We build field robots and sell them through dealers to police and army engineer teams, who also service them. These teams need a backpack tracked robot with flippers that one person can carry to a building, send inside and drive from a distance.

1. Ready to run, without payload, it weighs no more than 12 kg.
2. Folded, without payload, it fits a backpack 700 x 500 x 220 mm.
3. It carries a payload of 4.5 kg, such as an arm with a base 150 mm wide, between its tracks. The payload needs a nominal 24 V at up to 4 A, and Ethernet.
4. With that payload it climbs and descends 40 degree slopes, and stairs of 178 mm rise and 280 mm going.
5. It reaches 7 km/h on level ground.
6. The flippers can lift the front of the loaded robot, and swing from stowed to straight ahead within 3 seconds.
7. It clears stones 30 mm high under its belly.
8. The operator sees ahead from at least 250 mm above the ground, and can drive in the dark.
9. It works 6 hours on a charge, with watching and driving mixed. Batteries are changed in the field without opening any sealed electronics.
10. It is used outdoors in mud, grit and rain, and is sealed to IP67.
11. On a stop command or a lost radio link it stops, and holds itself on the 40 degree slope.
12. A dealer can replace belts and rollers with hand tools.
13. We need 250 a year. We are a machining and assembly shop with a few fitters. We can keep moulds for up to ten repeated pieces, but have no press line and no foundry.

# The design

**What the slope and the stairs ask**

I budget 9.1 kg for the robot without batteries. Two packs of 0.75 kg make it 10.6 kg, and the payload 15.1 kg, or 148 N. On 40 degrees the tracks must pull 148 x sin 40 = 95 N. The belt's cords run at a radius of 80.2 mm, so that is 7.6 N m, or 3.8 N m a side before losses.

Stair edges at 178 by 280 lie 332 mm apart. A 455 mm wheelbase alone sometimes rests on a single edge. With the flippers lowered ahead, their straight run adds 249 mm. The 704 mm total is more than two spacings, so at least two edges always carry the robot. Two spacings are 664 mm, so a flipper 255 mm from axle to tip does this with 40 mm to spare.

**Three drives in one nose**

The flippers turn about the front axle, which also drives the tracks. A track motor on the axle would block the flipper shaft. I put each track motor 60 mm behind the axle and gear it in: a 6.25:1 planetary head, then 20 to 100 teeth, 31.25:1 in all. The 150 W motor turns at 8500 rpm, so the wheel turns at 272 rpm and the belt runs at 8.2 km/h. Each side gives 4.3 N m rated and 9 N m peak.

Separate flipper motors would let each flipper move alone. Each unit is 104 mm long, though, and two end to end need 208 mm where the nose has 200 between its bulkheads. One motor and one through shaft therefore move both, and they always stand at the same angle. A 96:1 head and 13 to 65 teeth make 480:1, which gives 75 degrees a second and 35 N m.

If the robot's whole weight hangs on the tips, the torque is 148 x 0.255 = 38 N m. That is a short overload, but a fall gives more. A clutch slips at 50 N m, when the head sees 50 / 5 = 10 N m against its 12 peak. The disc spring presses 3.6 kN on two linings of 22.5 mm mean radius, so the friction must be 0.31; the nut trims it. If one flipper jams, all 50 N m passes through the shaft's 13 mm hexagon, at about 120 MPa. Aluminium 7075 takes that.

At slip the flipper teeth carry 1.54 kN over 10.5 mm, or 146 N/mm, so both gears are case-hardened steel. The track teeth see 9 / 0.05 = 180 N over 7 mm, or 26 N/mm. There a hard-anodised 7075 gear serves.

A hollow hub in two 6806 bearings drives the main wheel and the flipper wheel on one hexagon. The main belt's centre lies between the bearings, but the flipper belt overhangs. That belt's pull comes back into the hub almost in line, through the flipper's arm, the shaft and a bearing in the hub's end. The robot's weight doesn't: all of it on one flipper wheel puts 148 x 66.5 / 19 = 0.5 kN on the outer bearing, against a static rating of about 2.9 kN. Two compromises follow. The flipper belt runs on a smaller radius and so 5% slower than the track, and it scrubs. The main wheel reaches back over the bearing holder on a drum, and the belt's pull tilts it, so I dish its inboard face 2 mm.

**Keeping the belt down on a stair edge**

A plain slide under the lower run would be simplest. With friction of 0.2 it would add 0.9 N m a side on the slope. That makes 4.7 N m, over the motor's rating. I use 15 rollers a side instead, 17 mm across at 20 mm pitch. The 3 mm gaps leave a stair edge little room to push the belt up between them. They are unsprung, so the ride is hard.

The belts are TPU moulded over aramid cords, with teeth for drive and a middle rib for guidance. The rail that carries the rollers guides the rib from inboard, and the rollers guide it from outboard. Between the drive wheel's axle and the first roller lie 115 mm without a roller, so a stair edge can lift the belt there. The rail's ends are ramped so that the lifted teeth don't hook on them.

**Shapes for 250 a year**

Without a foundry or a press line, the nose, gear cases and covers are milled from 6061, and the belly pan and side frames from 7075. Milling also puts bearing bores and dowel holes into the same pieces. The side frames are 10 mm thick, pocketed to a 1 mm web between 1.2 mm ribs. Moulds go to the wheels in PA6, the flipper frames in glass-filled PA6, the acetal road rollers (7500 a year) and the belts. Battery docks and hinge posts are printed in PA12. Motors, bearings, cameras, radio, computer and packs are bought.

**Power, leads and water**

Two packs of 25.2 V and 6 Ah hold 302 Wh, which is a mean draw of 50 W for 6 hours. They sit inside the track loops on sealed round connectors, behind doors with captive slotted screws. A stowed flipper covers the door, so the flippers must be turned forward before a change. If the packs are flat by then, someone must slip the clutch by hand, with about 200 N at the tip. The robot weighs only 104 N, so it would have to be held down with a hand near the flipper. The controller therefore prompts the operator when charge is low, then stops the tracks and switches the robot off while charge remains to start it again for that half turn.

The driver boards, power board and computer are screwed to the belly pan, which cools them. Their leads have enough slack for the pan to hang 80 mm down while plugged in. Leads leave the nose through glands, and the mast's cables cross its hinge in slack loops. Cord seals, lip seals and O-rings close the joints.

Downhill, the motors return power. When the packs are full, two 2.4 ohm resistors in series take 30² / 4.8 = 187 W at the end walls. Long descents are slowed to 100 W. I estimate the resistors then reach 146 C of their 175, which is still to be tested.

**Assembly and service**

The nose is filled first, then come the gear cases, the clutch, the covers, the side frames, the mast and the pan. In each gear cover the hub is pressed into the outboard bearing while a tube backs that bearing's inner ring. The inboard bearing goes in afterwards, under a ram on both its rings. With both bearings in first, nothing could back the outboard one's inner ring.

Each main belt goes on together with its two wheels, and the roller rail is set down into it. For a flipper belt, the tip slider is loosened and the tip pin and roller come out. A main belt needs the flipper, wheels, battery bay and rail off: hand tools, but a long job.

**Check against the brief**

1. Mass: met on budget, 10.6 kg; to be weighed.
2. Folded size: met, 629 x 445 x about 193 mm with the mast forward.
3. Payload: met for the mounting, not yet for the power. Threads in the gear cases and side frames take the 4.5 kg. Above the nose the narrowest place is 174 mm, between the strap loops; well behind the payload's threads the radio's leads reach in further. A sealed socket gives Ethernet and the motor rail's 21 to 30 V, which the payload must accept. Its 4 A fuse has no margin for a lasting 4 A, so a larger one must be chosen to suit the socket and lead. The socket hangs on the motor rail, so a stop also cuts the payload's power.
4. Slope: 3.8 of 4.3 N m, with 0.5 left for losses; to be tested. Stairs: on the flight, with the flippers lowered ahead, at least two edges carry it. The payload's threads lie forward, 14 and 153 mm behind the axle, to help it tip over the top edge; to be tested.
5. Speed: met, 8.2 km/h at the motor's rated speed.
6. Flippers: met. Even with all the weight over the front axle, lifting the front takes 148 x 455 / 710 x 0.255 = 24 N m of the 35 rated, and half a turn takes 2.4 s.
7. Clearance: met under the belly, 36.5 mm below the pan. Close beside the belts, the side frames come down to 16 mm and the gear cases to 21, so a 30 mm stone strikes them. That stays open: their lower edges must rise, unless the buyer, still to be asked, exempts that strip.
8. View: met, with the mast camera at 292 mm, and white and infrared lamps in the nose.
9. Endurance: not shown. The mean draw must stay under 50 W, as the charge kept for turning the flippers comes off the 302 Wh; there is no reserve, so to be tested. Radio, mast head, lamps, computer and nose camera take 23 W; the driving share must be summed before release, and the packs enlarged if it doesn't fit. Battery change: met, with the flippers forward.
10. IP67: to be tested by immersion. The road and tip rollers' bushes are unsealed, so their wear in mud and grit needs a running test as well.
11. Stop and hold: met by the brakes, as each 0.3 N m motor brake holds 9.4 N m at the wheel against 3.8. The belts' grip on the slope must reach tan 40 = 0.84, which is to be tested. With a stop button only on the operator's controller, someone beside the robot would have no stop for a swinging flipper. A second button therefore stands on the back of the mast's head. It is 482 mm behind the axle, where the flippers reach 285, and opens the motor rail without the computer. It latches, and after it is pulled out the robot waits for a new command. Its two wires run in the mast's lead, so unplugging the mast stops the robot too.
12. Service: met with hand tools, slowly for main belts.
13. Volume: seven moulded pieces keep within the ten, and no piece needs a press line or foundry. Whether the shop can make 250 a year isn't shown until the milling and fitting hours are added up.

design.py (build123d, millimetres) builds the pieces and their assembly, and ends with product, the parts list, where each made piece names the folder of its shop programs. Its other words: bodies: what moves as one, the first standing still; joins: how the copies of a body hold; joints: a tree, each at 0 in the pose drawn; stops: copies that meet at the end of a range; couples: gears, screws, belts and cables; rolls: how it runs on the floor; cables: drawn only; order: each copy with the way it comes from, and how far; show: about six seconds of the product at work; along: threaded on before the wire is fixed; carries: the load of its use; yearly: how many are made in a year; spec: the ratings, loads, sizes and flows of such a product; drives: what moves each axis; tools: tool points with their payload. Part 1 of 4:

FILE: design.py
"""Backpack tracked robot with two front flippers.

Side pieces are drawn in (u, v): u rearward from the front axle, v up from it, and their Z points outboard.
Sizes named ..._W are distances from the robot's middle plane. On a flipper, u runs toward the tip.
"""
import functools
import math

from build123d import *


# ---- axes
AXLE_Z = 87
WHEELBASE = 455
FLIPPER_L = 255
FLIPPER_ANGLE = 44
MAST_PIVOT = (446, 52)
TRACK_W, FLIPPER_W = 146, 200
LEFT, RIGHT = SIDES = (1, -1)

# ---- belts: 13 mm pitch
BAND, BELT_TOOTH, BELT_TOOTH_ROOT, BELT_TOOTH_TIP = 2, 2.5, 5.2, 2.6
GUIDE_H, GUIDE_B = 5, 4  # guide rib
LANE_B = 15.6  # a lane without teeth outboard of the main belt's rib, for the road rollers
PLY_T, PLY_COVER = 0.4, 2  # a ply of tension cords each side of the rib, and the cover at its edge
MAIN_R, MAIN_B, MAIN_TEETH, MAIN_CLEATS = 82, 70, 109, 36
MAIN_CLEAT = (4, 5, 32)  # thick, high, flat crown
FLIP_R, TIP_R, FLIP_B, FLIP_TEETH, FLIP_CLEATS = 77.8, 23.5, 30, 64, 16
FLIP_CLEAT = (6, 6, 6)

# ---- wheels
DRAFT = 0.6
SPOKES, SPOKE_T, SPOKE_SWEEP, SPOKE_DRAFT = 24, 1.3, 13, 0.9
RIM_T, RIM_DEPTH, WEB_T = 1.4, 15, 1.3
CHANNEL_B, CHANNEL_H = 5, 3
MAIN_WHEEL_B, FLIP_WHEEL_B = 24, 18
DRIVE_COGS, FLIP_COGS, COG_H, COG_ROOT, COG_TIP = 39, 37, 2.2, 7.6, 5.6
HEX_AF, HEX_D, WHEEL_PLAY, WHEEL_END_PLAY, WHEEL_HUB_R = 32, 35, 0.2, 0.4, 20
DRUM_R, DRUM_WEB, DRUM_W = 25, 3, 165.5  # the drive wheel reaches over the bearing holder
WHEEL_DISH, WHEEL_DISH_R = 2, 68  # its inboard face stands back from the gear cover, as the belt's pull tilts it
CLIP30 = (28.6, 1.6)  # DIN 471 groove for a 30 shaft

# ---- nose
NOSE_W, NOSE_FRONT, NOSE_BACK, NOSE_TOP = 106, -53, 100, 18
NOSE_RIM = -44  # to pass under the flipper motor
NOSE_WALL, NOSE_ROOF, NOSE_EDGE, NOSE_CORNER = 4, 1.6, 4, 8.5
BULKHEAD_W, BULKHEAD_U = 100, (-15, 66)
POST_W, POST_U = 94.5, (-40, 89)  # corner posts
BROW_X, BROW_U = (-36, 76), -44  # thick wall behind the bezel
ROOF_SCREWS = [(s * 102.5, u) for s in SIDES for u in (-45, -7, 14, 26, 65)]  # they blank the threads for a payload plate
NOSE_SCREWS = [(-44, 8), (-44, -20)]
NOSE_FRAME_SCREWS = [(93, 6), (93, -28)]
NOSE_DOWELS = [(-44, -6), (93, -11)]
END_SEAL = (-50, 82, -40.5, 14.5, 10)  # u0, u1, v0, v1, radius
CORD, CORD_GROOVE, CORD_DEPTH = 1.5, 2, 1.15
PORTS = {"line": [(52, 4), (-52, 4)], "payload": [(9, 4)], "switch": [(-52, -18)], "vent": [(52, -18)]}  # M12 x 1.5
PACK_PORTS, PACK_GLAND, PACK_LEAD_D = [(76, -3), (-76, -3)], 20, 8  # an XT30 plug passes through the gland
RESISTOR, RESISTOR_AT, RESISTOR_HOLE, RESISTOR_PINS = (21, 15.5, 5), (22, 5), -5, 10.9  # TO-247, one inside each end wall
RESISTOR_SCREW = (RESISTOR_AT[0] + RESISTOR_HOLE, RESISTOR_AT[1])
BEZEL_X, BEZEL_V, BEZEL_H, BEZEL_DEPTH, BEZEL_T, GASKET_FITTED = (-25, 74), -7, 38, 4.5, 2, 0.8
CAMERA_X, LAMP_X, BEZEL_SEAM_X = 15, 56, 36
CAMERA_BODY, CAMERA_PIN = 16, (2, 10.3)  # a pin (diameter, offset) under the camera's flange keeps its horizon level
INFRARED = [(-8, BEZEL_V + 7), (-8, BEZEL_V - 7)]
BEZEL_SCREWS = [(x, BEZEL_V + v) for x in (-17, 2, 29, 43, 69) for v in (14, -14)]
LAMP_SCREWS, LAMP_POST_L = [(84.5, 1), (-84.5, 1)], 8

# ---- belly pan and boards
PAN_T, PAN_FLOOR, PAN_BOSS_H, PAN_PLAY, PAN_SINK, BOARD_T = 6.5, 1.5, 3, 0.2, 3.5, 1.6
PAN_RIB, PAN_RIBS_X, PAN_RIBS_U = 2, (-63, -31.5, 2, 31.5, 63), (-15, 16, 52)
PAN_SCREWS = [(s * x, y) for s in SIDES for x, y in ((101, -47.5), (30, -48), (30, 95), (101, 94.5))]
PAN_SCREW_BOSS = 5.8
DRIVER, DRIVERS_AT = (62, 40), [(63, 68), (-63, 68), (0, 68)]
POWER, POWER_AT = (88, 80), (51, 4)
COMPUTER, COMPUTER_AT = (88, 42), (-48, -15)
BOARD_INSET, HEAT_PAD = 4, (36, 12)
HEAT_PADS = [*DRIVERS_AT, COMPUTER_AT, (POWER_AT[0] + 17, POWER_AT[1] + 17)]
LAMP_BOARD, LAMP_BOARD_V, LAMP_NOTCH = (178, 32), -9, 11.5
DRIVER_PLUGS = {"supply": (-14, 13), "motor": (0, 13), "brake": (14, 14), "sensors": (-13.5, -15.5), "control": (14, -15.5)}
POWER_PLUGS = {"left pack": (28, 33), "right pack": (15, 33), "rail 1": (-7.5, 33), "rail 2": (-19, 33), "rail 3": (-30.5, 33),
               "control 1": (-26.1, 10.5), "control 2": (-32.8, 10.5), "control 3": (-39.5, 10.5),
               "computer": (-36, -24), "payload": (-18, -34), "radio": (-6, -35), "mast": (3, -35), "lamp": (14, -35), "switch": (38, -24), "angle": (28, -35), "resistor": (-39, 24.5)}
LAMP_PLUG = (-62, -12)

# ---- gearing
TRACK_M, TRACK_PINION_Z, TRACK_GEAR_Z, TRACK_HEAD_RATIO, TRACK_MOTOR_ANGLE = 1, 20, 100, 6.25, -6
FLIP_M, FLIP_PINION_Z, FLIP_GEAR_Z, FLIP_HEAD_RATIO, FLIP_MOTOR_ANGLE, FLIP_SHIFT = 1, 13, 65, 96, -44, 0.4
BACKLASH = 0.08
MOTOR_D, MOTOR_PILOT, MOTOR_PCD, MOTOR_SHAFT, KEY_B, KEY_TOP = 36, 22, 28, 8, 3, 5.2
TRACK_MOTOR, FLIP_MOTOR = (24, 50), (40, 40)  # lengths of gearhead and motor
BRAKE_L, ENCODER_L = 16, 8
TRACK_MOTOR_W, TRACK_PINION_W, TRACK_PINION_B = 115, 120.5, 8
TRACK_GEAR_W, TRACK_GEAR_B, TRACK_GEAR_WEB, TRACK_GEAR_DISH_R, GEAR_PCD = 121, 7, 2.8, 46.2, 23
FLIP_PINION_W, FLIP_PINION_B = 109, 10.5
OUTPUT_D, SHANK_AF, SHANK_L = 14, 9, 12  # the flipper pinion's hexagon shank stands in the gearhead's hollow output
BRIDGE_W, BRIDGE_R, BRIDGE_ANGLE, BRIDGE_BUSH, PINION_ROOM = 119.7, (33.6, 45.7), 27, (6, 8, 5), 22  # carries the flipper pinion's journal
SHAFT_D, SHAFT_BUSH, END_PLAY = 17, (19, 9, 25, 1), 0.15  # the bush's diameter and length, and its flange's
CLUTCH_W, FLIP_GEAR_B, CLUTCH_D, CLUTCH_BOSS, CLUTCH_NOSE = 109, 10.5, 55, 35.6, 24
CLUTCH_FLANGE, LINING, CLUTCH_WEB, CLUTCH_HUB_L = 2.5, (36.2, 54, 1), 2, 16
CLUTCH_SPRING, CLUTCH_SPRING_FITTED = (22.4, 45, 1.75), 2.1  # 3.05 high when free; 3.6 kN as fitted
CLUTCH_NUT, CLUTCH_CORD = (22, 27, 3), 1  # M22 x 1; two O-rings keep the gears' grease off the linings
CLUTCH_AF, PLATE_AF, CAP_AF = 15, 28, 13


def polar(r, angle, centre=(0, 0)):
    return centre[0] + r * math.cos(math.radians(angle)), centre[1] + r * math.sin(math.radians(angle))


def ring(pcd, count, start=0, centre=(0, 0)):
    return [polar(pcd / 2, start + k * 360 / count, centre) for k in range(count)]


def corners(size, at=(0, 0)):
    return [(at[0] + a * (size[0] / 2 - BOARD_INSET), at[1] + b * (size[1] / 2 - BOARD_INSET)) for a in (-1, 1) for b in (-1, 1)]


TRACK_AXIS = polar(TRACK_M * (TRACK_PINION_Z + TRACK_GEAR_Z) / 2, TRACK_MOTOR_ANGLE)
FLIP_AXIS = polar(FLIP_M * (FLIP_PINION_Z + FLIP_GEAR_Z) / 2, FLIP_MOTOR_ANGLE)
TRACK_MOTOR_SCREWS, FLIP_MOTOR_SCREWS = ring(MOTOR_PCD, 4, 45), ring(MOTOR_PCD, 3, 90)

# ---- gear case and hub
CASE_R, CASE_FLOOR, CASE_H = 66, 2.5, 23
GEAR_ROOM_R, LOBE_R, CASE_WALL, MOTOR_SEAT_T = 52.5, 18.2, 2.8, 4
CASE_TAIL = [(0, 66), (50, 69), (84, 41), (100, 22), (100, -60), (20, -60)]
COVER_BOLTS = [polar(61, a) for a in (30, 70, 106, 143, 202, 243, 290)]
BOLT_SINK = 2
COVER_SCREWS = [polar(24.5, a, TRACK_AXIS) for a in (35, -65)]
COVER_DOWELS = [polar(59, a) for a in (172, 316)]
COVER_W, COVER_RIM, COVER_T, COVER_PAD = NOSE_W + CASE_H, 4, 2, (66, 3.5)
COVER_LIP = 0.8  # the land outside the cord's groove
HOLDER_D, HOLDER_L, HOLDER_LAND = 47, 33, 39.5  # a land between the two hub bearings locates their outer rings
FRAME_SCREWS = [(44, 62), (76, 39)]
FRAME_DOWELS = [(60, 51), (93.5, -50)]
PAYLOAD_FRONT, ACCESSORY = (14, 39), (337, 59)
PAYLOAD_BACK = (153, 59)  # the arm stands forward, so that the robot tips over a stair's top edge
TETHER, TETHER_R, TETHER_H = (-14, -35), 3.5, 8
LOOP_U, LOOP_V, LOOP, LOOP_BAR = -28, 34, (19, 30, 7), 5.5
LOOP_SCREWS = [(LOOP_U, LOOP_V + v) for v in (-5, 5)]
B6806, B6802, B6901 = (30, 42, 7), (15, 24, 5), (12, 24, 6)
HOLDER_BORE = B6806[1] - 0.02  # N7 for the hub bearings
HUB_W, HUB_END_W = TRACK_GEAR_W + TRACK_GEAR_B, 213
END_BEARING_W, DOWEL_GRIP = 186.5, 0.02
HUB_BEARINGS_W, HUB_SEAL_B = (COVER_W + 1, COVER_W + 20), 5
FLIP_WHEEL_END_W = FLIPPER_W + FLIP_WHEEL_B / 2

# ---- side frame
FRAME_T, FRAME_WEB, FRAME_RIB, FRAME_CORNER = 10, 1, 1.2, 2.7
FRAME_W = NOSE_W + FRAME_T
FRAME_TOP, FRAME_BOTTOM, FRAME_END, FRAME_RIBS_V = 73, -71, 484, (36, -3)
FRAME_FRONT = [(87, FRAME_BOTTOM), (87, 19), (62, 40), (28, 63), (28, FRAME_TOP)]
FRAME_BACK = [(464, FRAME_TOP), (FRAME_END, 46), (FRAME_END, -18), (420, FRAME_BOTTOM)]
TRUSS_U = (104, 153, 202, 251, 300, 349, 398)
BAYS_U = [(104, 104), (153, 153), (205, 252), (272, 272), (314, 314), (366, 366), (404, 404)]  # foot and head of each upper rib
WINDOW, WINDOW_AT = (28, 24), (292, 51)
AXLE_SLOT = 12  # travel of the idler
MAST_STOPS = [(MAST_PIVOT[0] + 5.5, MAST_PIVOT[1] - 19), (MAST_PIVOT[0] - 35, MAST_PIVOT[1] + 5.5)]
CLIPS = [(202, 36), (366, 36)]
IDLER_HUB_W, IDLER_HUB_L = 130.5, 29.5

# ---- road rollers and slide rail
ROLLER_D, ROLLER_B, ROLLER_W, ROLLER_PLAY = 17, 14, 149, 0.3
ROLLER_SCREW, ROLLER_BUSH, ROLLER_RECESS = (4, 20, 3, 4.5, 7, 2.2), (4, 5.5, 10), 2.8
ROLLER_BORE = ROLLER_BUSH[1] - 0.04
ROLLERS_U = [115 + 20 * k for k in range(15)]
ROLLER_V = -MAIN_R + BAND + ROLLER_D / 2
ROLLER_HEAD_W = ROLLER_W + ROLLER_B - ROLLER_RECESS + ROLLER_PLAY
RAIL_V, RAIL_TOP, RAIL_H, RAIL_POSTS = -66.2, 6, 13, (125, 205, 305, 385)
RAIL_BAR_W, RAIL_BAR_V = (136, 143.5), (-77, -67)  # the bar guides the belt's rib from inboard, the rollers from outboard
RAIL_RAMP, RAIL_RAMP_ANGLE = 8, 30  # the bar's ends rise clear of the belt's teeth where a stair's edge lifts them
LUG_B, LUG_V = 7, -74.6  # a lug over the rib holds each roller screw's shoulder
SLIDE_U, SLIDE_V, SLIDE_B, SLIDE_SCREWS = (100, 384), (65, 77.3), 6, [(110 + 88 * k, 69) for k in range(4)]

# ---- battery and radio
PACK, PACK_U, PACK_W = (124, 120, 54), 200, FRAME_W + 0.5
SOCKET_AT, SOCKET_D, SOCKET_DEPTH, SOCKET_EXIT = (PACK_U, -3), 20, 10, 13  # the pack slides onto a sealed round nose
SOCKET_SCREWS = [(PACK_U, SOCKET_AT[1] + v) for v in (15, -15)]
LEDGE_PLAY, LEDGE_T, LEDGE_B = 0.2, 2, 8  # ledges on the dock and the post guide the pack's corners
DOCK_U, DOCK_H, DOCK_WALL, DOOR_W = (112, 137.5), 119, 2, 171
DOCK_SCREWS = [(125, 44), (125, -44)]
DOOR_SCREWS = [(129, 54), (129, -54)]
DOOR_SCREW_L, DOOR_SCREW_NECK, DOOR_SCREW_LIFT = 12, 7.5, 5  # captive: the neck floats in the door's own thread
DOOR_STRAP, DOOR_WINDOW = [(112, 26), (275.5, 52.5)], [(137, 18), (250, 38)]
DOOR_T, DOOR_EAR_T, DOOR_EAR = 4.5, 3, (150, 66)
HINGE_U, POST_B, POST_SCREWS = 268, 11.4, [(268, 22), (268, -40)]
RADIO, RADIO_AT, RADIO_LID_T, RADIO_WALL = (62, 114, 46), (308, 6), 4, 1.8
RADIO_FLANGE, RADIO_CORNER, RADIO_FOOT = (3.6, 6), 14.5, (13, 33)  # the flange's width and height; the lid's raked foot
RADIO_SCREWS = [(RADIO_AT[0] + u, RADIO_AT[1] + v) for u in (-18, 18) for v in (-38, 14)]
RADIO_STANDOFF = (7, 12.4, 10)  # across flats, high, length of its M4 stud; an O-ring seals it on the floor
LID_SCREWS = [(a * (RADIO[0] / 2 - 4), b * (RADIO[1] / 2 - 4)) for a in (-1, 1) for b in (-1, 1)]
RADIO_GLAND = (294, 50.5)

# ---- flippers
ARM_W, FAN_Z, FAN_T, SADDLE_T, SPINE_H, WHEEL_CLEAR_R = 207.5, 6, 4, 5, 12.5, 78
FAN_R, FAN_CORNER, FAN_NOSE, SADDLE_U = 27, (70, 50), (82, 8), 104
SPINE = [(28, 7), (110, 4), (190, 3.5), (204, 5), (238, 5)]
FAN_SLIT = [(38, 16), (41, 20), (73, 28.5)]
CAP_D, CAP_T, CAP_BOSS, CAP_PCD, CAP_HOLES, CAP_WASHER = 48, 5, (22, 20), 32, 12, (20, 2.5)
CAP_W = ARM_W + FAN_Z + FAN_T
TRUSS_H, TRUSS_FLOOR, TRUSS_RIB, TRUSS_END = 15, 2, 1.6, 231
TRUSS_WINDOW, TRUSS_PADS = [(110, 27), (196, 4)], (96, 153, 206)
TRUSS_SCREWS, SLIDER_SCREWS = [(88, 41), (88, -41), (96, 0)], [(212, 0), (224, 0)]
SLIDER_T, SLIDER_B, SLIDER_L = 3.5, 15, 52
SLEEVE_D, TIP_BUSH = 6, (8, 10, 12)
TIP_B, TIP_PIN_D = 14.4, 8

# ---- mast: heights from its pivot
MAST_HUB_W, MAST_HUB_L, MAST_HUB_D, MAST_FLAT = 76, 28.5, 30, 8
FRICTION_RING, DISC_SPRINGS, DISC_FITTED = (15.3, 29, NOSE_W - MAST_HUB_W - MAST_HUB_L), 4, 1  # each spring is 1.25 high when free
CROSSBAR, CROSSBAR_SEAT = (20, 15, 1.5), 10
LEG_X, LEG_B, LEG_T, LEG_TAIL, LEG_KNEE, LEG_R = 88, 13, 12, -23, 41, 90
LEG_PAD, LEG_SCREWS, FOOT_SCREWS = (40.5, 56, 109, 163), [(47, 117), (47, 156)], (-10, 10)
HEAD_SPLIT, HEAD_DEPTH, HEAD_COVER_T, HEAD_WALL = 10, 26, 10, 3.6
HEAD = [(40, 51), (40, 155), (23, 172)]
HEAD_SCREWS = [(42.5, 58), (-42.5, 58), (0, 47), (28.5, 170.5), (-28.5, 170.5)]
HEAD_CAMERA, REAR_CAMERA, HEAD_PLUG, AERIAL_Z = (0, 153), (0, 130), (26, -14), -12
HEAD_NUT, HEAD_CAMERA_PIN, AERIAL_PIN = (12, 17, 3), (1.5, 7.8), (2, 15)  # lock nuts, and pins (diameter, offset) that clock cameras and antenna
HEAD_BACK, STOP_AT, STOP_TAIL, STOP_NUT = 1.8, (0, 70), 24, (16, 20, 3)  # the stop button is on the head's back, behind the flippers' reach
GUARD_X, GUARD_EAR, GUARD_FOOT, GUARD_WINDOW = 57, (36, 15, 3), (49, 1.5, 14.5), (18, 7)
CODEC_SCREWS = [(6, 96), (27, 96), (27, 146)]
ANTENNA_X, ANTENNA_Y, ANTENNA_LEAN, ANTENNA_ARM_T = 87, 21, 3, 8
CROSSBAR_CLIPS = (45, -45)

COARSE = {2.5: 0.45, 3: 0.5, 4: 0.7, 5: 0.8, 6: 1, 8: 1.25, 12: 1.5, 16: 1.5, 20: 1.5, 22: 1}  # from M12 on, fine threads
CUT = Mode.SUBTRACT


# ---------------------------------------------------------------- features
def half_section(points):
    """A closed (radius, z) outline, to be revolved about Z."""
    return Face(Wire.make_polygon([(r, 0, z) for r, z in points]))


def level(z, down=False):
    """The plane at height z, looking up or down, with X and Y kept."""
    return [Pos(0, 0, z), Rot(180, 0, 0) if down else Pos()]


def sink_holes(face, points, profile):
    """Sinks the revolved (radius, depth) profile at each point of the face."""
    tool = Solid.revolve(half_section([(0, 0), *[(r, -z) for r, z in profile], (0, -profile[-1][1])][:None if profile[-1][0] else -1]), 360, Axis.Z)
    place, turn = face if isinstance(face, list) else (face.location, Pos())
    add([tool.moved(place * Pos(*p) * turn) for p in points], mode=CUT)


def drill_point(d, depth):
    return [(d / 2, depth), (0, depth + d / 2 * math.tan(math.radians(20)))]


def drilled(face, points, d, depth, blind=False, sink=0, bore=None):
    """Plain holes; sink: the diameter of a 90 degree countersink; bore: (diameter, depth) of a counterbore."""
    mouth = [(sink / 2, 0), (d / 2, (sink - d) / 2)] if sink else [(bore[0] / 2, 0), (bore[0] / 2, bore[1]), (d / 2, bore[1])] if bore else [(d / 2, 0)]
    sink_holes(face, points, mouth + (drill_point(d, depth) if blind else [(d / 2, depth)]))


def tapped(face, points, d, depth):
    """Blind threads, with the tap drill running on below them."""
    core = d - COARSE[d]
    sink_holes(face, points, [(d / 2, 0), (d / 2, depth), (core / 2, depth), *drill_point(core, depth + 1.6 * COARSE[d])])


def reamed(face, points, d, depth):
    """Blind dowel holes."""
    r = (d - DOWEL_GRIP) / 2
    sink_holes(face, points, [(r, 0), (r, depth), (d / 2 - 0.1, depth), *drill_point(d - 0.2, depth + 0.6)])


def grown(face, *steps):
    """The outline moved out (+) or in (-) by each step in turn: out and in rounds hollow corners, in and out the others."""
    wire = face.faces()[0].outer_wire()
    for step in steps:
        wire = wire.offset_2d(step)
    face = Face(wire)
    return face if face.normal_at().Z > 0 else -face


def widened(room, step):
    """A pocket's outline moved out, and its islands in."""
    islands = [grown(Face(wire), -step) for wire in room.inner_wires()]
    return grown(room, step).cut(*islands) if islands else grown(room, step)


def flat(points):
    face = Face(Wire.make_polygon(points))
    return face if face.normal_at().Z > 0 else -face


def disc(r, at=(0, 0)):
    return Face(Wire.make_circle(r, Plane((*at, 0))))


def both_sides(points):
    """An outline that is symmetric about the u axis, from its upper half."""
    return [(u, -v) for u, v in points] + points[::-1]


def cord_groove(path):
    return grown(path, CORD_GROOVE / 2) - grown(path, -CORD_GROOVE / 2)


def wheel_hexagon(play=0):
    return flat(ring((HEX_AF + play) / math.cos(math.pi / 6), 6)) & disc((HEX_D + play) / 2)


def gear_outline(m, teeth, shift=0):
    """Involute teeth of 20 degrees, the first on +X."""
    angle, pitch = math.radians(20), m * teeth / 2
    base, tip, root = pitch * math.cos(angle), pitch + m * (1 + shift), pitch - m * (1.25 - shift)
    half = (m * (math.pi / 2 + 2 * shift * math.tan(angle)) - BACKLASH) / 2 / pitch + math.tan(angle) - angle
    foot, edges = max(base, root), []
    flank = [(r, math.degrees(half - math.tan(math.acos(base / r)) + math.acos(base / r))) for r in (foot, (foot + tip) / 2, tip)]
    for k in range(teeth):
        a, step = k * 360 / teeth, 360 / teeth
        up, down = ([polar(r, a + way * t) for r, t in flank] for way in (-1, 1))
        gap = [polar(root, a + t) for t in (flank[0][1], step / 2, step - flank[0][1])]
        edges += [Edge.make_three_point_arc(*p) for p in (up, (up[2], polar(tip, a), down[2]), down[::-1], gap)]
        if foot > root:
            edges += [Edge.make_line(down[0], gap[0]), Edge.make_line(gap[2], polar(foot, a + step - flank[0][1]))]
    return Face(Wire(edges))


def belt_path(span, r0, r1):
    """The length of a belt's middle line round two wheels, and the place at a distance along it (Y points outward)."""
    lean = math.degrees(math.asin((r0 - r1) / span))
    run = span * math.cos(math.radians(lean))
    wrap0, wrap1 = r0 * math.radians(90 + lean), r1 * math.radians(90 - lean)
    length = 2 * (wrap0 + run + wrap1)

    def place(s):
        way, s = (1, s % length) if s % length <= length / 2 else (-1, -s % length)
        if s <= wrap0:
            normal = 180 - math.degrees(s / r0)
            at = polar(r0, normal)
        elif s <= wrap0 + run:
            normal = 90 - lean
            at = polar(s - wrap0, -lean, polar(r0, normal))
        else:
            normal = 90 - lean - math.degrees((s - wrap0 - run) / r1)
            at = polar(r1, normal, (span, 0))
        return Pos(at[0], way * at[1]) * Rot(0, 0, way * normal - 90)
    return length, place


def belt_loop(span, r0, r1):
    """The area round two circles."""
    a = 90 - math.degrees(math.asin((r0 - r1) / span))
    big, small = [polar(r0, t) for t in (a, 180, -a)], [polar(r1, t, (span, 0)) for t in (-a, 0, a)]
    return Face(Wire([Edge.make_three_point_arc(*big), Edge.make_line(big[2], small[0]), Edge.make_three_point_arc(*small), Edge.make_line(small[2], big[0])]))


def lofted(sections):
    """A drafted solid through (outline, z) sections."""
    return Solid.make_loft([face.faces()[0].outer_wire().moved(Pos(0, 0, z)) for face, z in sections], ruled=True)


def outline_of(*runs):
    """A face from runs of two points (a line) or three (an arc)."""
    straight = lambda p: len(p) == 2 or (Vector(p[1]) - Vector(p[0])).cross(Vector(p[2]) - Vector(p[0])).length < 1e-6
    return Face(Wire([Edge.make_line(p[0], p[-1]) if straight(p) else Edge.make_three_point_arc(*p) for p in runs]))


# ---------------------------------------------------------------- belts and wheels
def cord_ply(span, r0, r1, width):
    """The endless, coated cords on one side of a belt's guide rib. They are wound open and taut on the mould's toothed mandrel, and are the pitch line."""
    with BuildPart() as part:
        with BuildSketch():
            add(belt_loop(span, r0 - BAND + PLY_T, r1 - BAND + PLY_T))
            add(belt_loop(span, r0 - BAND, r1 - BAND), mode=CUT)
        extrude(amount=ply_offset(width) - GUIDE_B / 2, both=True)
    return part.part


def ply_offset(width):
    return (width + GUIDE_B) / 4 - PLY_COVER / 2


MAIN_LOOP, FLIP_LOOP = (WHEELBASE, MAIN_R, MAIN_R, MAIN_B), (FLIPPER_L, FLIP_R, TIP_R, FLIP_B)


def belt(span, r0, r1, width, teeth, cleats, cleat, first_tooth=0, first_cleat=0, lane=0):
    root, top = -PLY_T / 2, BAND - PLY_T / 2
    length, place = belt_path(span, r0 - top, r1 - top)
    thick, high, crown = cleat
    with BuildPart() as block:
        with BuildSketch(Plane.YZ):
            with BuildLine():
                Polyline((top, width / 2 - 1), (top - 1, width / 2 - 1), (top - 1, 1 - width / 2), (top, 1 - width / 2))
                Line((top + high, crown / 2), (top + high, -crown / 2))
                for way in (1, -1):
                    TangentArc((top + high, way * crown / 2), (top, way * (width / 2 - 1)), tangent=(0, way))
            make_face()
        extrude(amount=thick / 2, both=True)
    tooth = flat([(-BELT_TOOTH_ROOT / 2, root + PLY_T / 2), (-BELT_TOOTH_TIP / 2, root - BELT_TOOTH), (BELT_TOOTH_TIP / 2, root - BELT_TOOTH), (BELT_TOOTH_ROOT / 2, root + PLY_T / 2)])
    with BuildPart() as part:
        with BuildSketch():
            add(belt_loop(span, r0, r1))
            add(belt_loop(span, r0 - BAND, r1 - BAND), mode=CUT)
            add([tooth.moved(place(first_tooth + k * length / teeth)) for k in range(teeth)])
        extrude(amount=width / 2, both=True)
        if lane:
            extrude(belt_loop(span, r0 - BAND, r1 - BAND).moved(Pos(0, 0, GUIDE_B / 2)), lane, dir=(0, 0, 1), mode=CUT)
        with BuildSketch():  # guide rib
            add(belt_loop(span, r0 - BAND / 4, r1 - BAND / 4))
            add(belt_loop(span, r0 - BAND - GUIDE_H, r1 - BAND - GUIDE_H), mode=CUT)
        extrude(amount=GUIDE_B / 2, both=True)
        add([block.part.moved(place(first_cleat + k * length / cleats)) for k in range(cleats)])
        with Locations([(0, 0, s * ply_offset(width)) for s in SIDES]):
            add(cord_ply(span, r0, r1, width), mode=CUT)
    return part.part


def make_main_belt():
    return belt(*MAIN_LOOP, MAIN_TEETH, MAIN_CLEATS, MAIN_CLEAT, first_cleat=6, lane=LANE_B)


def make_flipper_belt():
    return belt(*FLIP_LOOP, FLIP_TEETH, FLIP_CLEATS, FLIP_CLEAT, math.radians(FLIPPER_ANGLE) * (FLIP_R - BAND + PLY_T / 2), 13)


def wheel(belt_r, width, cogs=0, first_cog=0, sleeve=0, lane=False):
    """A compliant wheel: hub, curved spokes, two rims joined by a web and ribs, and a channel for the belt's guide rib. In a belt's lane the rim is plain."""
    r, h = belt_r - BAND - BELT_TOOTH, width / 2
    slope = math.tan(math.radians(DRAFT))
    loss, inner, floor = h * slope, r - RIM_DEPTH, r - CHANNEL_H
    hub = DRUM_R + 2.4 if sleeve else WHEEL_HUB_R
    step, groove = 360 / SPOKES, CHANNEL_B / 2
    rim = {1: r + BELT_TOOTH * lane, -1: r}

    def tread(way, t):
        if not cogs or rim[way] > r:
            return disc(rim[way] - t)
        runs = []
        for k in range(cogs):
            a, root, tip = first_cog + k * 360 / cogs, math.degrees((COG_ROOT / 2 - t) / r), math.degrees((COG_TIP / 2 - t) / (r + COG_H))
            p = [polar(r - t, a - root), polar(r + COG_H - t, a - tip), polar(r + COG_H - t, a + tip), polar(r - t, a + root), polar(r - t, a + 180 / cogs), polar(r - t, a + 360 / cogs - root)]
            runs += [p[:2], p[1:3], p[2:4], p[3:]]
        return outline_of(*runs)

    def cell(spine, t):
        """The opening between two neighbouring spokes or ribs, each of which follows the (radius, angle) spine."""
        spine = [(spine[0][0] - t, spine[0][1]), *spine[1:-1], (spine[-1][0] + t, spine[-1][1])]
        a, b = ([polar(x, angle + turn + way * math.degrees((SPOKE_T / 2 - t) / x)) for x, angle in spine] for turn, way in ((0, 1), (step, -1)))
        foot, head = (polar(x, angle + step / 2) for x, angle in (spine[0], spine[-1]))
        return outline_of(a, (a[-1], head, b[-1]), b[::-1], (b[0], foot, a[0]))

    spoke = [(hub, 0), ((hub + inner) / 2, SPOKE_SWEEP * 0.8), (inner, SPOKE_SWEEP)]
    window = lofted([(cell(spoke, abs(z) * math.tan(math.radians(SPOKE_DRAFT))), z) for z in (-h - 1, 0, h + 1)])
    pockets = [lofted([(cell([(inner + RIM_T, SPOKE_SWEEP), (x, SPOKE_SWEEP)], z * slope), way * z)
                       for x, z in ((floor - RIM_T, WEB_T / 2), (floor - RIM_T, groove + 0.8), (rim[way] - RIM_T, groove + RIM_T + 0.6), (rim[way] - RIM_T, h + 1))]) for way in (1, -1)]
    with BuildPart() as part:
        Cylinder(floor, CHANNEL_B)
        add([lofted([(tread(way, 0), way * groove), (tread(way, loss), way * h)]) for way in (1, -1)], clean=False)
        if sleeve:
            web = DRUM_W - TRACK_W
            revolve(half_section([(0, h), (hub - 0.25, h), (hub - 0.4, web + DRUM_WEB), (WHEEL_HUB_R + 0.3, web + DRUM_WEB), (WHEEL_HUB_R, sleeve), (0, sleeve)]), Axis.Z, clean=False)
            revolve(half_section([(hub, -h), (hub + WHEEL_DISH, WHEEL_DISH - h), (WHEEL_DISH_R, WHEEL_DISH - h), (WHEEL_DISH_R + WHEEL_DISH, -h)]), Axis.Z, mode=CUT, clean=False)
            bores = [Solid.make_cone(DRUM_R + (h + web) * slope, DRUM_R, h + web, Plane.XY.offset(-h)), lofted([(wheel_hexagon(WHEEL_PLAY + 2 * (z - web) * slope), z) for z in (web, sleeve + 1)])]
        else:
            bores = [lofted([(wheel_hexagon(WHEEL_PLAY + 2 * abs(z) * slope), z) for z in (-h - 1, 0, h + 1)])]
        add(bores, mode=CUT, clean=False)
        with PolarLocations(0, SPOKES):
            add([window, *pockets], mode=CUT, clean=False)
    return part.part


def make_drive_wheel():
    return wheel(MAIN_R, MAIN_WHEEL_B, DRIVE_COGS, 0, FLIPPER_W - FLIP_WHEEL_B / 2 - TRACK_W, lane=True)


def make_idler_wheel():
    return wheel(MAIN_R, MAIN_WHEEL_B, lane=True)


def make_flipper_wheel():
    return wheel(FLIP_R, FLIP_WHEEL_B, FLIP_COGS, 180 / FLIP_COGS)


# ---------------------------------------------------------------- nose
@functools.cache
def nose_room():
    """The nose's hollow in plan."""
    with BuildSketch() as room:
        with Locations((0, (NOSE_FRONT + NOSE_BACK) / 2)):
            Rectangle(2 * (NOSE_W - NOSE_WALL), NOSE_BACK - NOSE_FRONT - 2 * NOSE_WALL)
        for s in SIDES:
            for w, u0, u1 in ((POST_W, -70, POST_U[0]), (POST_W, POST_U[1], 120), (BULKHEAD_W, BULKHEAD_U[0] - 4, BULKHEAD_U[1] + 4)):
                with Locations((s * (w + 15), (u0 + u1) / 2)):
                    RectangleRounded(30, u1 - u0, 4, mode=CUT)
        with Locations((sum(BROW_X) / 2, BROW_U - 10)):
            RectangleRounded(BROW_X[1] - BROW_X[0], 20, 4, mode=CUT)
        with Locations([(x, y + 3) for x, y in PAN_SCREWS if abs(x) < POST_W and y > 0]):
            SlotCenterToCenter(6, 11, rotation=90, mode=CUT)
        with Locations([(x, y) for x, y in PAN_SCREWS if abs(x) < POST_W and y < 0]):  # the seal passes inside these screws
            Circle(PAN_SCREW_BOSS, mode=CUT)
    return grown(room.sketch, -NOSE_CORNER, NOSE_CORNER)


def end_seal_path():
    u0, u1, v0, v1, r = END_SEAL
    return grown(flat([(u0, v0), (u1, v0), (u1, v1), (u0, v1)]), -r, r)


def bezel_outline(play=0):
    x0, x1 = BEZEL_X
    return grown(flat([(x, BEZEL_V + v) for x, v in both_sides([(x0, BEZEL_H / 2), (x1, BEZEL_H / 2)])]), -3.2, 3.2 - play)


def make_nose_housing():
    front, back = Plane.XZ.offset(-NOSE_FRONT), Plane((0, NOSE_BACK, 0), (-1, 0, 0), (0, 1, 0))
    seat = front.offset(-BEZEL_DEPTH)
    with BuildPart() as part:
        with Locations((0, NOSE_FRONT, NOSE_RIM)):
            Box(2 * NOSE_W, NOSE_BACK - NOSE_FRONT, NOSE_TOP - NOSE_RIM, align=(Align.CENTER, Align.MIN, Align.MIN))
        fillet(part.edges().filter_by(Axis.X).group_by(Axis.Z)[-1], NOSE_EDGE)
        extrude(nose_room().moved(Pos(0, 0, NOSE_RIM)), NOSE_TOP - NOSE_ROOF - NOSE_RIM, mode=CUT)
        tapped(level(NOSE_RIM, down=True), PAN_SCREWS, 3, 6.6)
        extrude(front * bezel_outline(), -BEZEL_DEPTH, mode=CUT)
        brow = BROW_U - NOSE_FRONT - BEZEL_DEPTH
        drilled(seat, BEZEL_SCREWS, 2.5, brow + 2)
        drilled(seat, [(CAMERA_X, BEZEL_V)], CAMERA_BODY + 0.4, brow + 2, bore=(25.4, 2))
        drilled(seat.offset(-2), [(CAMERA_X - CAMERA_PIN[1], BEZEL_V)], CAMERA_PIN[0] + 0.1, brow)
        drilled(seat, [(LAMP_X, BEZEL_V)], 22, brow, bore=(28.4, 2))
        drilled(seat, INFRARED, 7, brow, bore=(9.4, 2))
        drilled(front, LAMP_SCREWS, 3.4, NOSE_WALL + 1)
        for ports, d in ((sum(PORTS.values(), []), 12), (PACK_PORTS, PACK_GLAND)):
            drilled(back, [(-x, v) for x, v in ports], d, NOSE_WALL + 1)
        tapped(level(NOSE_TOP), ROOF_SCREWS, 2.5, 4.6)
        for s in SIDES:  # end walls
            end = [(Plane.YZ.offset(s * NOSE_W)).location, Pos() if s == LEFT else Rot(180, 0, 0)]
            wall = NOSE_W - BULKHEAD_W
            extrude(end[0] * cord_groove(end_seal_path()), CORD_DEPTH, dir=(-s, 0, 0), mode=CUT)
            drilled(end, [(0, 0)], SHAFT_BUSH[0], wall)
            drilled(end, [TRACK_AXIS], MOTOR_D + 1, wall)
            drilled(end, [FLIP_AXIS], MOTOR_PILOT + 0.05, wall)
            drilled(end, [RESISTOR_SCREW], 3, wall)
            tapped(end, NOSE_SCREWS + NOSE_FRAME_SCREWS, 4, 8.7)
            reamed(end, NOSE_DOWELS, 5, 7.5)
            if s == RIGHT:
                drilled(end, [(FLIP_AXIS[0] + u, FLIP_AXIS[1] + v) for u, v in FLIP_MOTOR_SCREWS], 3.4, wall, sink=6.9)
    return part.part


BOARD_SCREWS = [p for size, at in [*[(DRIVER, at) for at in DRIVERS_AT], (POWER, POWER_AT)] for p in corners(size, at)]
COMPUTER_SCREWS = corners(COMPUTER, COMPUTER_AT)


def make_belly_pan():
    first, *others = [disc(3 + 2.2, p) for p in BOARD_SCREWS + COMPUTER_SCREWS]
    posts = [grown(group, -2.2) for group in first.fuse(*others).faces()]
    pedestals = [Pos(*p) * grown(flat(both_sides([(way * HEAT_PAD[0] / 2, HEAT_PAD[1] / 2) for way in (-1, 1)])), -2, 2) for p in HEAT_PADS]  # they cool the bridges, the computer and the power transistors
    xs, us = (-2 * NOSE_W, *PAN_RIBS_X, 2 * NOSE_W), (2 * NOSE_FRONT, *PAN_RIBS_U, 2 * NOSE_BACK)
    cells = [grown(flat([(x0, u0), (x1, u0), (x1, u1), (x0, u1)]), -PAN_RIB / 2) & nose_room() for x0, x1 in zip(xs, xs[1:]) for u0, u1 in zip(us, us[1:])]
    with BuildPart() as part:
        with Locations((0, NOSE_FRONT, 0)):
            Box(2 * (NOSE_W - PAN_PLAY), NOSE_BACK - NOSE_FRONT, PAN_T, align=(Align.CENTER, Align.MIN, Align.MAX))
        fillet(part.edges().filter_by(Axis.X).group_by(Axis.Z)[0], NOSE_EDGE)
        rooms = [room for cell in cells for room in grown(cell, -2.2).cut(*[grown(boss, 2.2) for boss in posts + pedestals]).faces() if room.area > 10]
        extrude(Sketch([widened(room, 2.2) for room in rooms]), PAN_FLOOR - PAN_T, dir=(0, 0, 1), mode=CUT)
        with Locations([(x, FLIP_AXIS[0]) for x in PAN_RIBS_X if x < 0]):  # room for the flipper motor
            Box(3 * PAN_RIB, 18, 4, mode=CUT)
        extrude(cord_groove(grown(nose_room(), NOSE_WALL / 2)), -CORD_DEPTH, mode=CUT)
        extrude(Sketch(posts), PAN_BOSS_H, dir=(0, 0, 1))
        extrude(Sketch(pedestals), PAN_BOSS_H - 1, dir=(0, 0, 1))
        tapped(level(PAN_BOSS_H), BOARD_SCREWS + COMPUTER_SCREWS, 2.5, 5.8)
        drilled(level(-PAN_T, down=True), PAN_SCREWS, 3.4, PAN_T, bore=(6, PAN_SINK))
    return part.part


def bezel_holes(t):
    drilled(level(t), BEZEL_SCREWS, 2.9, t)
    drilled(level(t), [(LAMP_X, BEZEL_V)], 25, t)
    drilled(level(t), INFRARED, 7, t)


def make_bezel():
    with BuildPart() as part:
        extrude(bezel_outline(0.3), BEZEL_T)
        with Locations((CAMERA_X, BEZEL_V)):
            Cylinder(15, BEZEL_T + 4, align=(Align.CENTER, Align.CENTER, Align.MIN))
        drilled(level(BEZEL_T + 4), [(CAMERA_X, BEZEL_V)], 20.4, BEZEL_T + 4, bore=(25, 2.5))
        bezel_holes(BEZEL_T)
        with Locations((BEZEL_SEAM_X, BEZEL_V, BEZEL_T)):  # seam between the cameras' plate and the lamp's
            Box(2.2, BEZEL_H, 1, mode=CUT)
    return part.part


def make_bezel_gasket():
    with BuildPart() as part:
        extrude(bezel_outline(0.3), 1)
        drilled(level(1), [(CAMERA_X, BEZEL_V)], 20.4, 1)
        bezel_holes(1)
    return part.part


def board(size, at=(0, 0), holes=None, d=2.7):
    with BuildPart() as part:
        with BuildSketch():
            with Locations(at):
                Rectangle(*size)
            with Locations(holes or corners(size)):
                Circle(d / 2, mode=CUT)
        extrude(amount=BOARD_T)
    return part.part


def make_driver_board():
    return board(DRIVER)


def make_power_board():
    return board(POWER)


def make_lamp_board():
    with BuildPart() as part:
        add(board(LAMP_BOARD, (0, LAMP_BOARD_V), LAMP_SCREWS, 3.2))
        with BuildSketch():
            with Locations((CAMERA_X, BEZEL_V + 15)):
                SlotCenterToCenter(30, 2 * LAMP_NOTCH, rotation=90)
        extrude(amount=BOARD_T, mode=CUT)
    return part.part


# ---------------------------------------------------------------- gear cases
@functools.cache
def gear_room():
    return grown(disc(GEAR_ROOM_R) + disc(LOBE_R, TRACK_AXIS), 6, -6)


@functools.cache
def case_wall(thick=CASE_WALL):
    """The outside of a wall round the gear room, with the bosses that case and cover share."""
    with BuildSketch() as wall:
        add(grown(gear_room(), thick))
        with Locations(COVER_BOLTS + COVER_SCREWS + COVER_DOWELS):
            Circle(4.2)
        with Locations([(0.95 * u, 0.95 * v) for u, v in COVER_BOLTS]):
            Circle(3.4)
    return grown(wall.sketch, 4.2, -4.2)


def case_outline():
    return grown(disc(CASE_R) + flat([(0, 0), *CASE_TAIL]), 5, -10, 5)


def bridge_outline():
    """A bridge stands over the flipper pinion and reaches into the track gear's dish."""
    fan = flat([(0, 0), *[polar(2 * CASE_R, FLIP_MOTOR_ANGLE + way * BRIDGE_ANGLE) for way in (-1, 1)]])
    return grown((fan & disc(BRIDGE_R[1])) - disc(BRIDGE_R[0]), -2, 2)


def gear_case(bridge=None):
    seat, roof = TRACK_MOTOR_W - NOSE_W, BRIDGE_W - NOSE_W
    with BuildPart() as part:
        extrude(case_outline(), CASE_FLOOR)
        extrude(case_wall(), CASE_H)
        extrude(gear_room().moved(Pos(0, 0, seat + MOTOR_SEAT_T)), CASE_H, mode=CUT)
        well = grown(disc(GEAR_ROOM_R).cut(disc(LOBE_R + CASE_WALL, TRACK_AXIS), *[bridge] * bool(bridge)), -3.2, 3.2)
        extrude(well.moved(Pos(0, 0, CASE_FLOOR)), CASE_H, mode=CUT)
        extrude(grown((well & flat(both_sides([(TETHER[0], CASE_R), (CASE_R, CASE_R)]))) - disc(TETHER_R, TETHER), -3.2, 3.2).moved(Pos(0, 0, CASE_FLOOR - 1)), 1, mode=CUT)
        for at, r, high in ((PAYLOAD_FRONT, 4.5, 11), (TETHER, TETHER_R, TETHER_H)):
            with Locations(at):
                Cylinder(r, high, align=(Align.CENTER, Align.CENTER, Align.MIN))
        inside, outside = level(0, down=True), level(CASE_H)
        if bridge:
            extrude(bridge, roof + BRIDGE_BUSH[2])
            drilled(inside, [FLIP_AXIS], BRIDGE_BUSH[1], roof + BRIDGE_BUSH[2])
        drilled(inside, [FLIP_AXIS], PINION_ROOM, roof)
        drilled(inside, [TRACK_AXIS], MOTOR_PILOT + 0.05, seat + MOTOR_SEAT_T, bore=(MOTOR_D + 0.4, seat))
        drilled(level(seat + MOTOR_SEAT_T), [(TRACK_AXIS[0] + u, TRACK_AXIS[1] + v) for u, v in TRACK_MOTOR_SCREWS], 3.4, MOTOR_SEAT_T, sink=6.9)
        drilled(inside, [(0, 0)], SHAFT_BUSH[2] + 0.6, CASE_FLOOR)
        drilled(inside, NOSE_SCREWS + NOSE_FRAME_SCREWS + FRAME_SCREWS, 4.5, CASE_FLOOR)
        drilled(inside, NOSE_DOWELS + FRAME_DOWELS, 5.02, CASE_FLOOR)
        drilled(inside, LOOP_SCREWS, 3.4, CASE_FLOOR)
        drilled(inside, COVER_BOLTS, 3.4, CASE_H, bore=(6, BOLT_SINK))
        drilled(inside, [TETHER], 3, TETHER_H)
        tapped(inside, [PAYLOAD_FRONT], 5, 7.5)
        tapped(outside, COVER_SCREWS, 3, 7.2)
        reamed(outside, COVER_DOWELS, 4, 6.5)
    return part.part


def make_left_gear_case():
    return gear_case()


def make_right_gear_case():
    return mirror(gear_case(bridge_outline()), Plane.XZ)


def cover_seal_path():
    return grown(gear_room(), CASE_WALL / 2)


@functools.cache
def make_left_gear_cover():
    bore, land = HOLDER_BORE / 2, (HUB_BEARINGS_W[0] + B6806[2] - COVER_W, HUB_BEARINGS_W[1] - COVER_W)
    with BuildPart() as part:
        extrude(case_wall((CASE_WALL + CORD_GROOVE) / 2 + COVER_LIP), COVER_RIM)
        extrude(grown(gear_room(), -1.5).moved(Pos(0, 0, COVER_T)), COVER_RIM, mode=CUT)
        for d, high in (COVER_PAD, (HOLDER_D, HOLDER_L)):
            Cylinder(d / 2, high, align=(Align.CENTER, Align.CENTER, Align.MIN))
        revolve(half_section([(0, 0), (bore + 0.6, 0), (bore, 0.6), (bore, land[0]), *[(HOLDER_LAND / 2, z) for z in land],
                              (bore, land[1]), (bore, HOLDER_L - 0.6), (bore + 0.6, HOLDER_L), (0, HOLDER_L)]), Axis.Z, mode=CUT)
        extrude(cord_groove(cover_seal_path()), CORD_DEPTH, dir=(0, 0, 1), mode=CUT)
        drilled(level(COVER_RIM), COVER_BOLTS, 3, COVER_RIM)
        drilled(level(COVER_RIM), COVER_SCREWS, 3.4, COVER_RIM, sink=6.9)
        drilled(level(COVER_RIM), COVER_DOWELS, 4.02, COVER_RIM)
    return part.part


def make_right_gear_cover():
    return mirror(make_left_gear_cover(), Plane.XZ)


def make_strap_loop():
    with BuildPart() as part:
        with BuildSketch(Plane.YZ):
            with Locations((0, LOOP[0] / 2)):
                RectangleRounded(LOOP[1], LOOP[0], 2.5)
                RectangleRounded(LOOP[1] - 9, LOOP[0] - 2 * LOOP_BAR, 2.2, mode=CUT)
        extrude(amount=LOOP[2] / 2, both=True)
        drilled(level(0, down=True), [(0, v - LOOP_V) for _, v in LOOP_SCREWS], 3, LOOP_BAR + 1)
    return part.part

# ---------------------------------------------------------------- drive train
def turned(outside, inside=()):
    """The half section of a lathe piece from its outside and its bore, both as (radius, z) with z rising."""
    return half_section([*outside, *(inside[::-1] or [(0, outside[-1][1]), (0, outside[0][1])])])


def chamfered(r, z0, z1, c=0.3):
    """A diameter with both edges broken: c > 0 outside, c < 0 in a bore."""
    return [(r - c, z0), (r, z0 + abs(c)), (r, z1 - abs(c)), (r - c, z1)]


def from_w(origin, points):
    return [(r, w - origin) for r, w in points]


HUB_SHOULDER_W, HUB_CLIP_W = HUB_BEARINGS_W[1] + B6806[2] + 0.1, FLIP_WHEEL_END_W + WHEEL_END_PLAY
SHAFT_HEX_W = CAP_W - CAP_BOSS[1]
DRIVE_HUB = (from_w(HUB_W, [(14.5, HUB_W), (15, HUB_W + 0.5), (15, HUB_SHOULDER_W), (15.6, HUB_SHOULDER_W), (16, HUB_SHOULDER_W + 1), (16, DRUM_W - 3), (20, DRUM_W - 3),
                            (20, DRUM_W), (HEX_D / 2, DRUM_W), (HEX_D / 2, HUB_CLIP_W - 1), (HEX_D / 2 - 1, HUB_CLIP_W), (CLIP30[0] / 2, HUB_CLIP_W),
                            (CLIP30[0] / 2, HUB_CLIP_W + CLIP30[1]), (15, HUB_CLIP_W + CLIP30[1]), (15, HUB_END_W - 0.4), (14.6, HUB_END_W)]),
             from_w(HUB_W, [(8, HUB_W), (8, HUB_W + 12), (11, HUB_W + 13.1), (11, END_BEARING_W), (12, END_BEARING_W), (12, SHAFT_HEX_W - 0.5), (12.3, SHAFT_HEX_W),
                            (12.3, HUB_END_W - 0.5), (12.8, HUB_END_W)]))


def make_drive_hub():
    with BuildPart() as part:
        revolve(turned(*DRIVE_HUB), Axis.Z)
        extrude((disc(HEX_D) - flat(ring(HEX_AF / math.cos(math.pi / 6), 6))).moved(Pos(0, 0, DRUM_W - HUB_W)), HUB_END_W - DRUM_W, mode=CUT)
        tapped(level(0, down=True), ring(GEAR_PCD, 6), 3, 6.2)
    return part.part


DISH, COLLAR_Z = TRACK_GEAR_B - TRACK_GEAR_WEB, HUB_BEARINGS_W[0] - TRACK_GEAR_W  # the collar stands against the hub's bearings
TRACK_GEAR = ([*chamfered(TRACK_M * (TRACK_GEAR_Z + 2) / 2, 0, TRACK_GEAR_B, 0.2), (16.5, TRACK_GEAR_B), (16.5, COLLAR_Z)],
              [(TRACK_GEAR_DISH_R, 0), (TRACK_GEAR_DISH_R, DISH), (8, DISH), (8, TRACK_GEAR_B), (15.02, TRACK_GEAR_B), (15.02, COLLAR_Z - 0.3), (15.32, COLLAR_Z)])


def lathe_piece(section):
    with BuildPart() as part:
        revolve(turned(*section), Axis.Z)
    return part.part


def tube(bore, d, high):
    return lathe_piece(([(d / 2, 0), (d / 2, high)], [(bore / 2, 0), (bore / 2, high)]))


def make_track_gear():
    with BuildPart() as part:
        extrude(gear_outline(TRACK_M, TRACK_GEAR_Z), TRACK_GEAR_B)
        Cylinder(TRACK_GEAR[0][-1][0], COLLAR_Z, align=(Align.CENTER, Align.CENTER, Align.MIN))
        revolve(half_section([(0, 0), *TRACK_GEAR[1], (0, COLLAR_Z)]), Axis.Z, mode=CUT)
        drilled(level(DISH, down=True), ring(GEAR_PCD, 6), 3.4, TRACK_GEAR_WEB, sink=6.9)
        drilled(level(DISH, down=True), ring(62, 6, 30), 24, TRACK_GEAR_WEB)
    return part.part


PINION_BORE = MOTOR_SHAFT + 0.03


def make_track_pinion():
    with BuildPart() as part:
        with BuildSketch():
            add(gear_outline(TRACK_M, TRACK_PINION_Z))
            Circle(PINION_BORE / 2, mode=CUT)
            Rectangle(KEY_TOP + 0.2, KEY_B, align=(Align.MIN, Align.CENTER), mode=CUT)  # DIN 6885 keyway
        extrude(amount=TRACK_PINION_B)
    return part.part


def hexagon_flats(af, z0, z1):
    """Cuts a round down to a hexagon between two heights."""
    extrude((disc(af) - flat(ring(af / math.cos(math.pi / 6), 6))).moved(Pos(0, 0, z0)), z1 - z0, dir=(0, 0, 1), mode=CUT)


HEX_PLAY, OUTPUT_GAP = 0.06, 0.5
SHANK_Z, JOURNAL_Z, PINION_TIP_R = -SHANK_L - OUTPUT_GAP, FLIP_PINION_B + BRIDGE_BUSH[2], FLIP_M * (FLIP_PINION_Z / 2 + 1 + FLIP_SHIFT)
FLIPPER_PINION = [(4.5, SHANK_Z), (5.1, SHANK_Z + 0.6), (5.1, 0), (PINION_TIP_R, 0), (PINION_TIP_R, FLIP_PINION_B),
                  (BRIDGE_BUSH[0] / 2, FLIP_PINION_B), (BRIDGE_BUSH[0] / 2, JOURNAL_Z - 0.4), (BRIDGE_BUSH[0] / 2 - 0.4, JOURNAL_Z)]


def make_flipper_pinion():
    """Teeth, hexagon shank and journal in one piece."""
    with BuildPart() as part:
        revolve(turned(FLIPPER_PINION[:3] + FLIPPER_PINION[5:]), Axis.Z)
        hexagon_flats(SHANK_AF, SHANK_Z, 0)
        extrude(gear_outline(FLIP_M, FLIP_PINION_Z, FLIP_SHIFT), FLIP_PINION_B)
    return part.part


def sealed_rim(z):
    """The rim of the clutch's flange or plate from the height z, with its O-ring's groove."""
    r, floor, (z0, z1) = CLUTCH_D / 2, RECESS_R - 0.8 * CLUTCH_CORD, (z + (CLUTCH_FLANGE + way * 1.3 * CLUTCH_CORD) / 2 for way in (-1, 1))
    return [(r, z), (r, z0), (floor, z0), (floor, z1), (r, z1), (r, z + CLUTCH_FLANGE)]


WEB_Z = CLUTCH_FLANGE + LINING[2]
PLATE_Z = WEB_Z + CLUTCH_WEB + LINING[2]
SHAFT_STOP_W = NOSE_W + SHAFT_BUSH[3] + END_PLAY  # the clutch's hub and the encoder's ring run against the bushes' flanges
HUB_Z = (SHAFT_STOP_W - CLUTCH_W, SHAFT_STOP_W - CLUTCH_W + CLUTCH_HUB_L)
PLATE_HEX_Z, RELIEF_B = (WEB_Z + CLUTCH_WEB + 0.3, PLATE_Z + CLUTCH_FLANGE - 0.2), 1.2
RECESS_R, RECESS_CORNER, SLIP_R, SLEEVE_R = CLUTCH_D / 2 + 0.25, 0.6, CLUTCH_BOSS / 2 + 0.03, CLUTCH_NUT[0] / 2
FLIPPER_GEAR_BORE = [(RECESS_R + 0.4, 0), (RECESS_R, 0.4), (RECESS_R, WEB_Z - RECESS_CORNER), (RECESS_R - RECESS_CORNER, WEB_Z), (SLIP_R, WEB_Z), (SLIP_R, WEB_Z + CLUTCH_WEB),
                     (RECESS_R - RECESS_CORNER, WEB_Z + CLUTCH_WEB), (RECESS_R, WEB_Z + CLUTCH_WEB + RECESS_CORNER), (RECESS_R, FLIP_GEAR_B - 0.4), (RECESS_R + 0.4, FLIP_GEAR_B)]
CLUTCH_HUB = ([(CLUTCH_NOSE / 2, HUB_Z[0]), (CLUTCH_NOSE / 2, 0), *sealed_rim(0), (CLUTCH_BOSS / 2, CLUTCH_FLANGE), (CLUTCH_BOSS / 2, PLATE_HEX_Z[0] - 0.3), (CLUTCH_BOSS / 2 - 0.3, PLATE_HEX_Z[0]),
               *[(16, z) for z in PLATE_HEX_Z], (SLEEVE_R - 0.7, PLATE_HEX_Z[1]), (SLEEVE_R - 0.7, PLATE_HEX_Z[1] + RELIEF_B), (SLEEVE_R, PLATE_HEX_Z[1] + RELIEF_B),
               (SLEEVE_R, HUB_Z[1] - 0.5), (SLEEVE_R - 0.5, HUB_Z[1])], [(CLUTCH_AF / 2, z) for z in HUB_Z])
CLUTCH_PLATE = (sealed_rim(0), [(PLATE_AF / 2, 0), (PLATE_AF / 2, CLUTCH_FLANGE)])


def make_flipper_gear():
    with BuildPart() as part:
        extrude(gear_outline(FLIP_M, FLIP_GEAR_Z, -FLIP_SHIFT), FLIP_GEAR_B)
        revolve(half_section([(0, 0), *FLIPPER_GEAR_BORE, (0, FLIP_GEAR_B)]), Axis.Z, mode=CUT)
    return part.part


def make_clutch_hub():
    with BuildPart() as part:
        revolve(turned(*CLUTCH_HUB), Axis.Z)
        hexagon_flats(PLATE_AF, *PLATE_HEX_Z)
        hexagon(CLUTCH_AF + HEX_PLAY, *HUB_Z, CUT)
    return part.part


def make_clutch_lining():
    return tube(*LINING)


def make_clutch_plate():
    with BuildPart() as part:
        revolve(turned(*CLUTCH_PLATE), Axis.Z)
        hexagon(PLATE_AF + 2 * HEX_PLAY, 0, CLUTCH_FLANGE, CUT)
    return part.part


SHAFT_END_W, SHAFT_CLIP_W = CAP_W + CAP_T - CAP_WASHER[1] - 0.2, SHAFT_STOP_W + CLUTCH_HUB_L
SHAFT_HALF = [(SHAFT_D / 2, SHAFT_CLIP_W - 0.5), (8, SHAFT_CLIP_W), (7, SHAFT_CLIP_W), (7, SHAFT_CLIP_W + 1.1), (7.5, SHAFT_CLIP_W + 1.1), (7.5, SHAFT_END_W - 1), (6.5, SHAFT_END_W)]


def make_flipper_shaft():
    with BuildPart() as part:
        revolve(turned([(SHAFT_D / 2, 0), *SHAFT_HALF]), Axis.Z)
        hexagon_flats(CLUTCH_AF, SHAFT_STOP_W, SHAFT_CLIP_W)
        hexagon_flats(CAP_AF, SHAFT_HEX_W, SHAFT_END_W)
        tapped(level(SHAFT_END_W), [(0, 0)], 4, 11)
        mirror(about=Plane.XY)
    return part.part


# ---------------------------------------------------------------- side frames and idlers
RAIL_SCREWS = [(u, RAIL_V) for u in RAIL_POSTS]


def pocket_in(cell, inset, bosses, corner):
    """A cell less its share of the ribs and the bosses that stand in it, with rounded corners."""
    room = grown(cell, -inset - corner).cut(*[grown(boss, corner) for boss in bosses]).faces().sort_by(SortBy.AREA)[-1]
    return widened(room, corner)


def frame_pockets():
    """The cells between the side frame's ribs, each clear of the screw bosses."""
    top, bottom, (upper, lower), hub = FRAME_TOP - 1, FRAME_BOTTOM + 1, FRAME_RIBS_V, (WHEELBASE, 0)
    u, last = TRUSS_U, TRUSS_U[-1]
    cells = [[(56, top), (u[0], 26), (u[0], top)], [(417, 37), (437, 37), (437, top), (417, top)]]
    cells += [[(a, upper), (b, upper), (d, top), (c, top)] for (a, c), (b, d) in zip(BAYS_U, BAYS_U[1:])]
    for near, far in ((upper, lower), (bottom, lower)):
        nodes = [(u[0], far), *[(x, far if k % 2 else near) for k, x in enumerate(u)], (last, far)]
        cells += [nodes[k:k + 3] for k in range(len(nodes) - 2)]
    fan = [(436, upper), (last, upper), (last, lower), (last, bottom), (420, bottom), (FRAME_END - 1, -17)]
    cells += [[hub, a, b] for a, b in zip(fan, fan[1:])] + [[(WHEELBASE + 2, 4), (FRAME_END - 1, 4), (FRAME_END - 1, 45), (463, top), (457, top)]]
    bosses = [disc(4.4, p) for p in DOCK_SCREWS + POST_SCREWS + RAIL_SCREWS + RADIO_SCREWS + CLIPS] + [disc(3.8, p) for p in SLIDE_SCREWS + SOCKET_SCREWS]
    bosses += [disc(5.5, PAYLOAD_BACK), disc(5.5, ACCESSORY), disc(SOCKET_D / 2 + 2, SOCKET_AT), disc(16, hub), disc(MAST_HUB_D / 2, MAST_PIVOT)]
    return [pocket_in(flat(cell), FRAME_RIB / 2, bosses, FRAME_CORNER) for cell in cells]
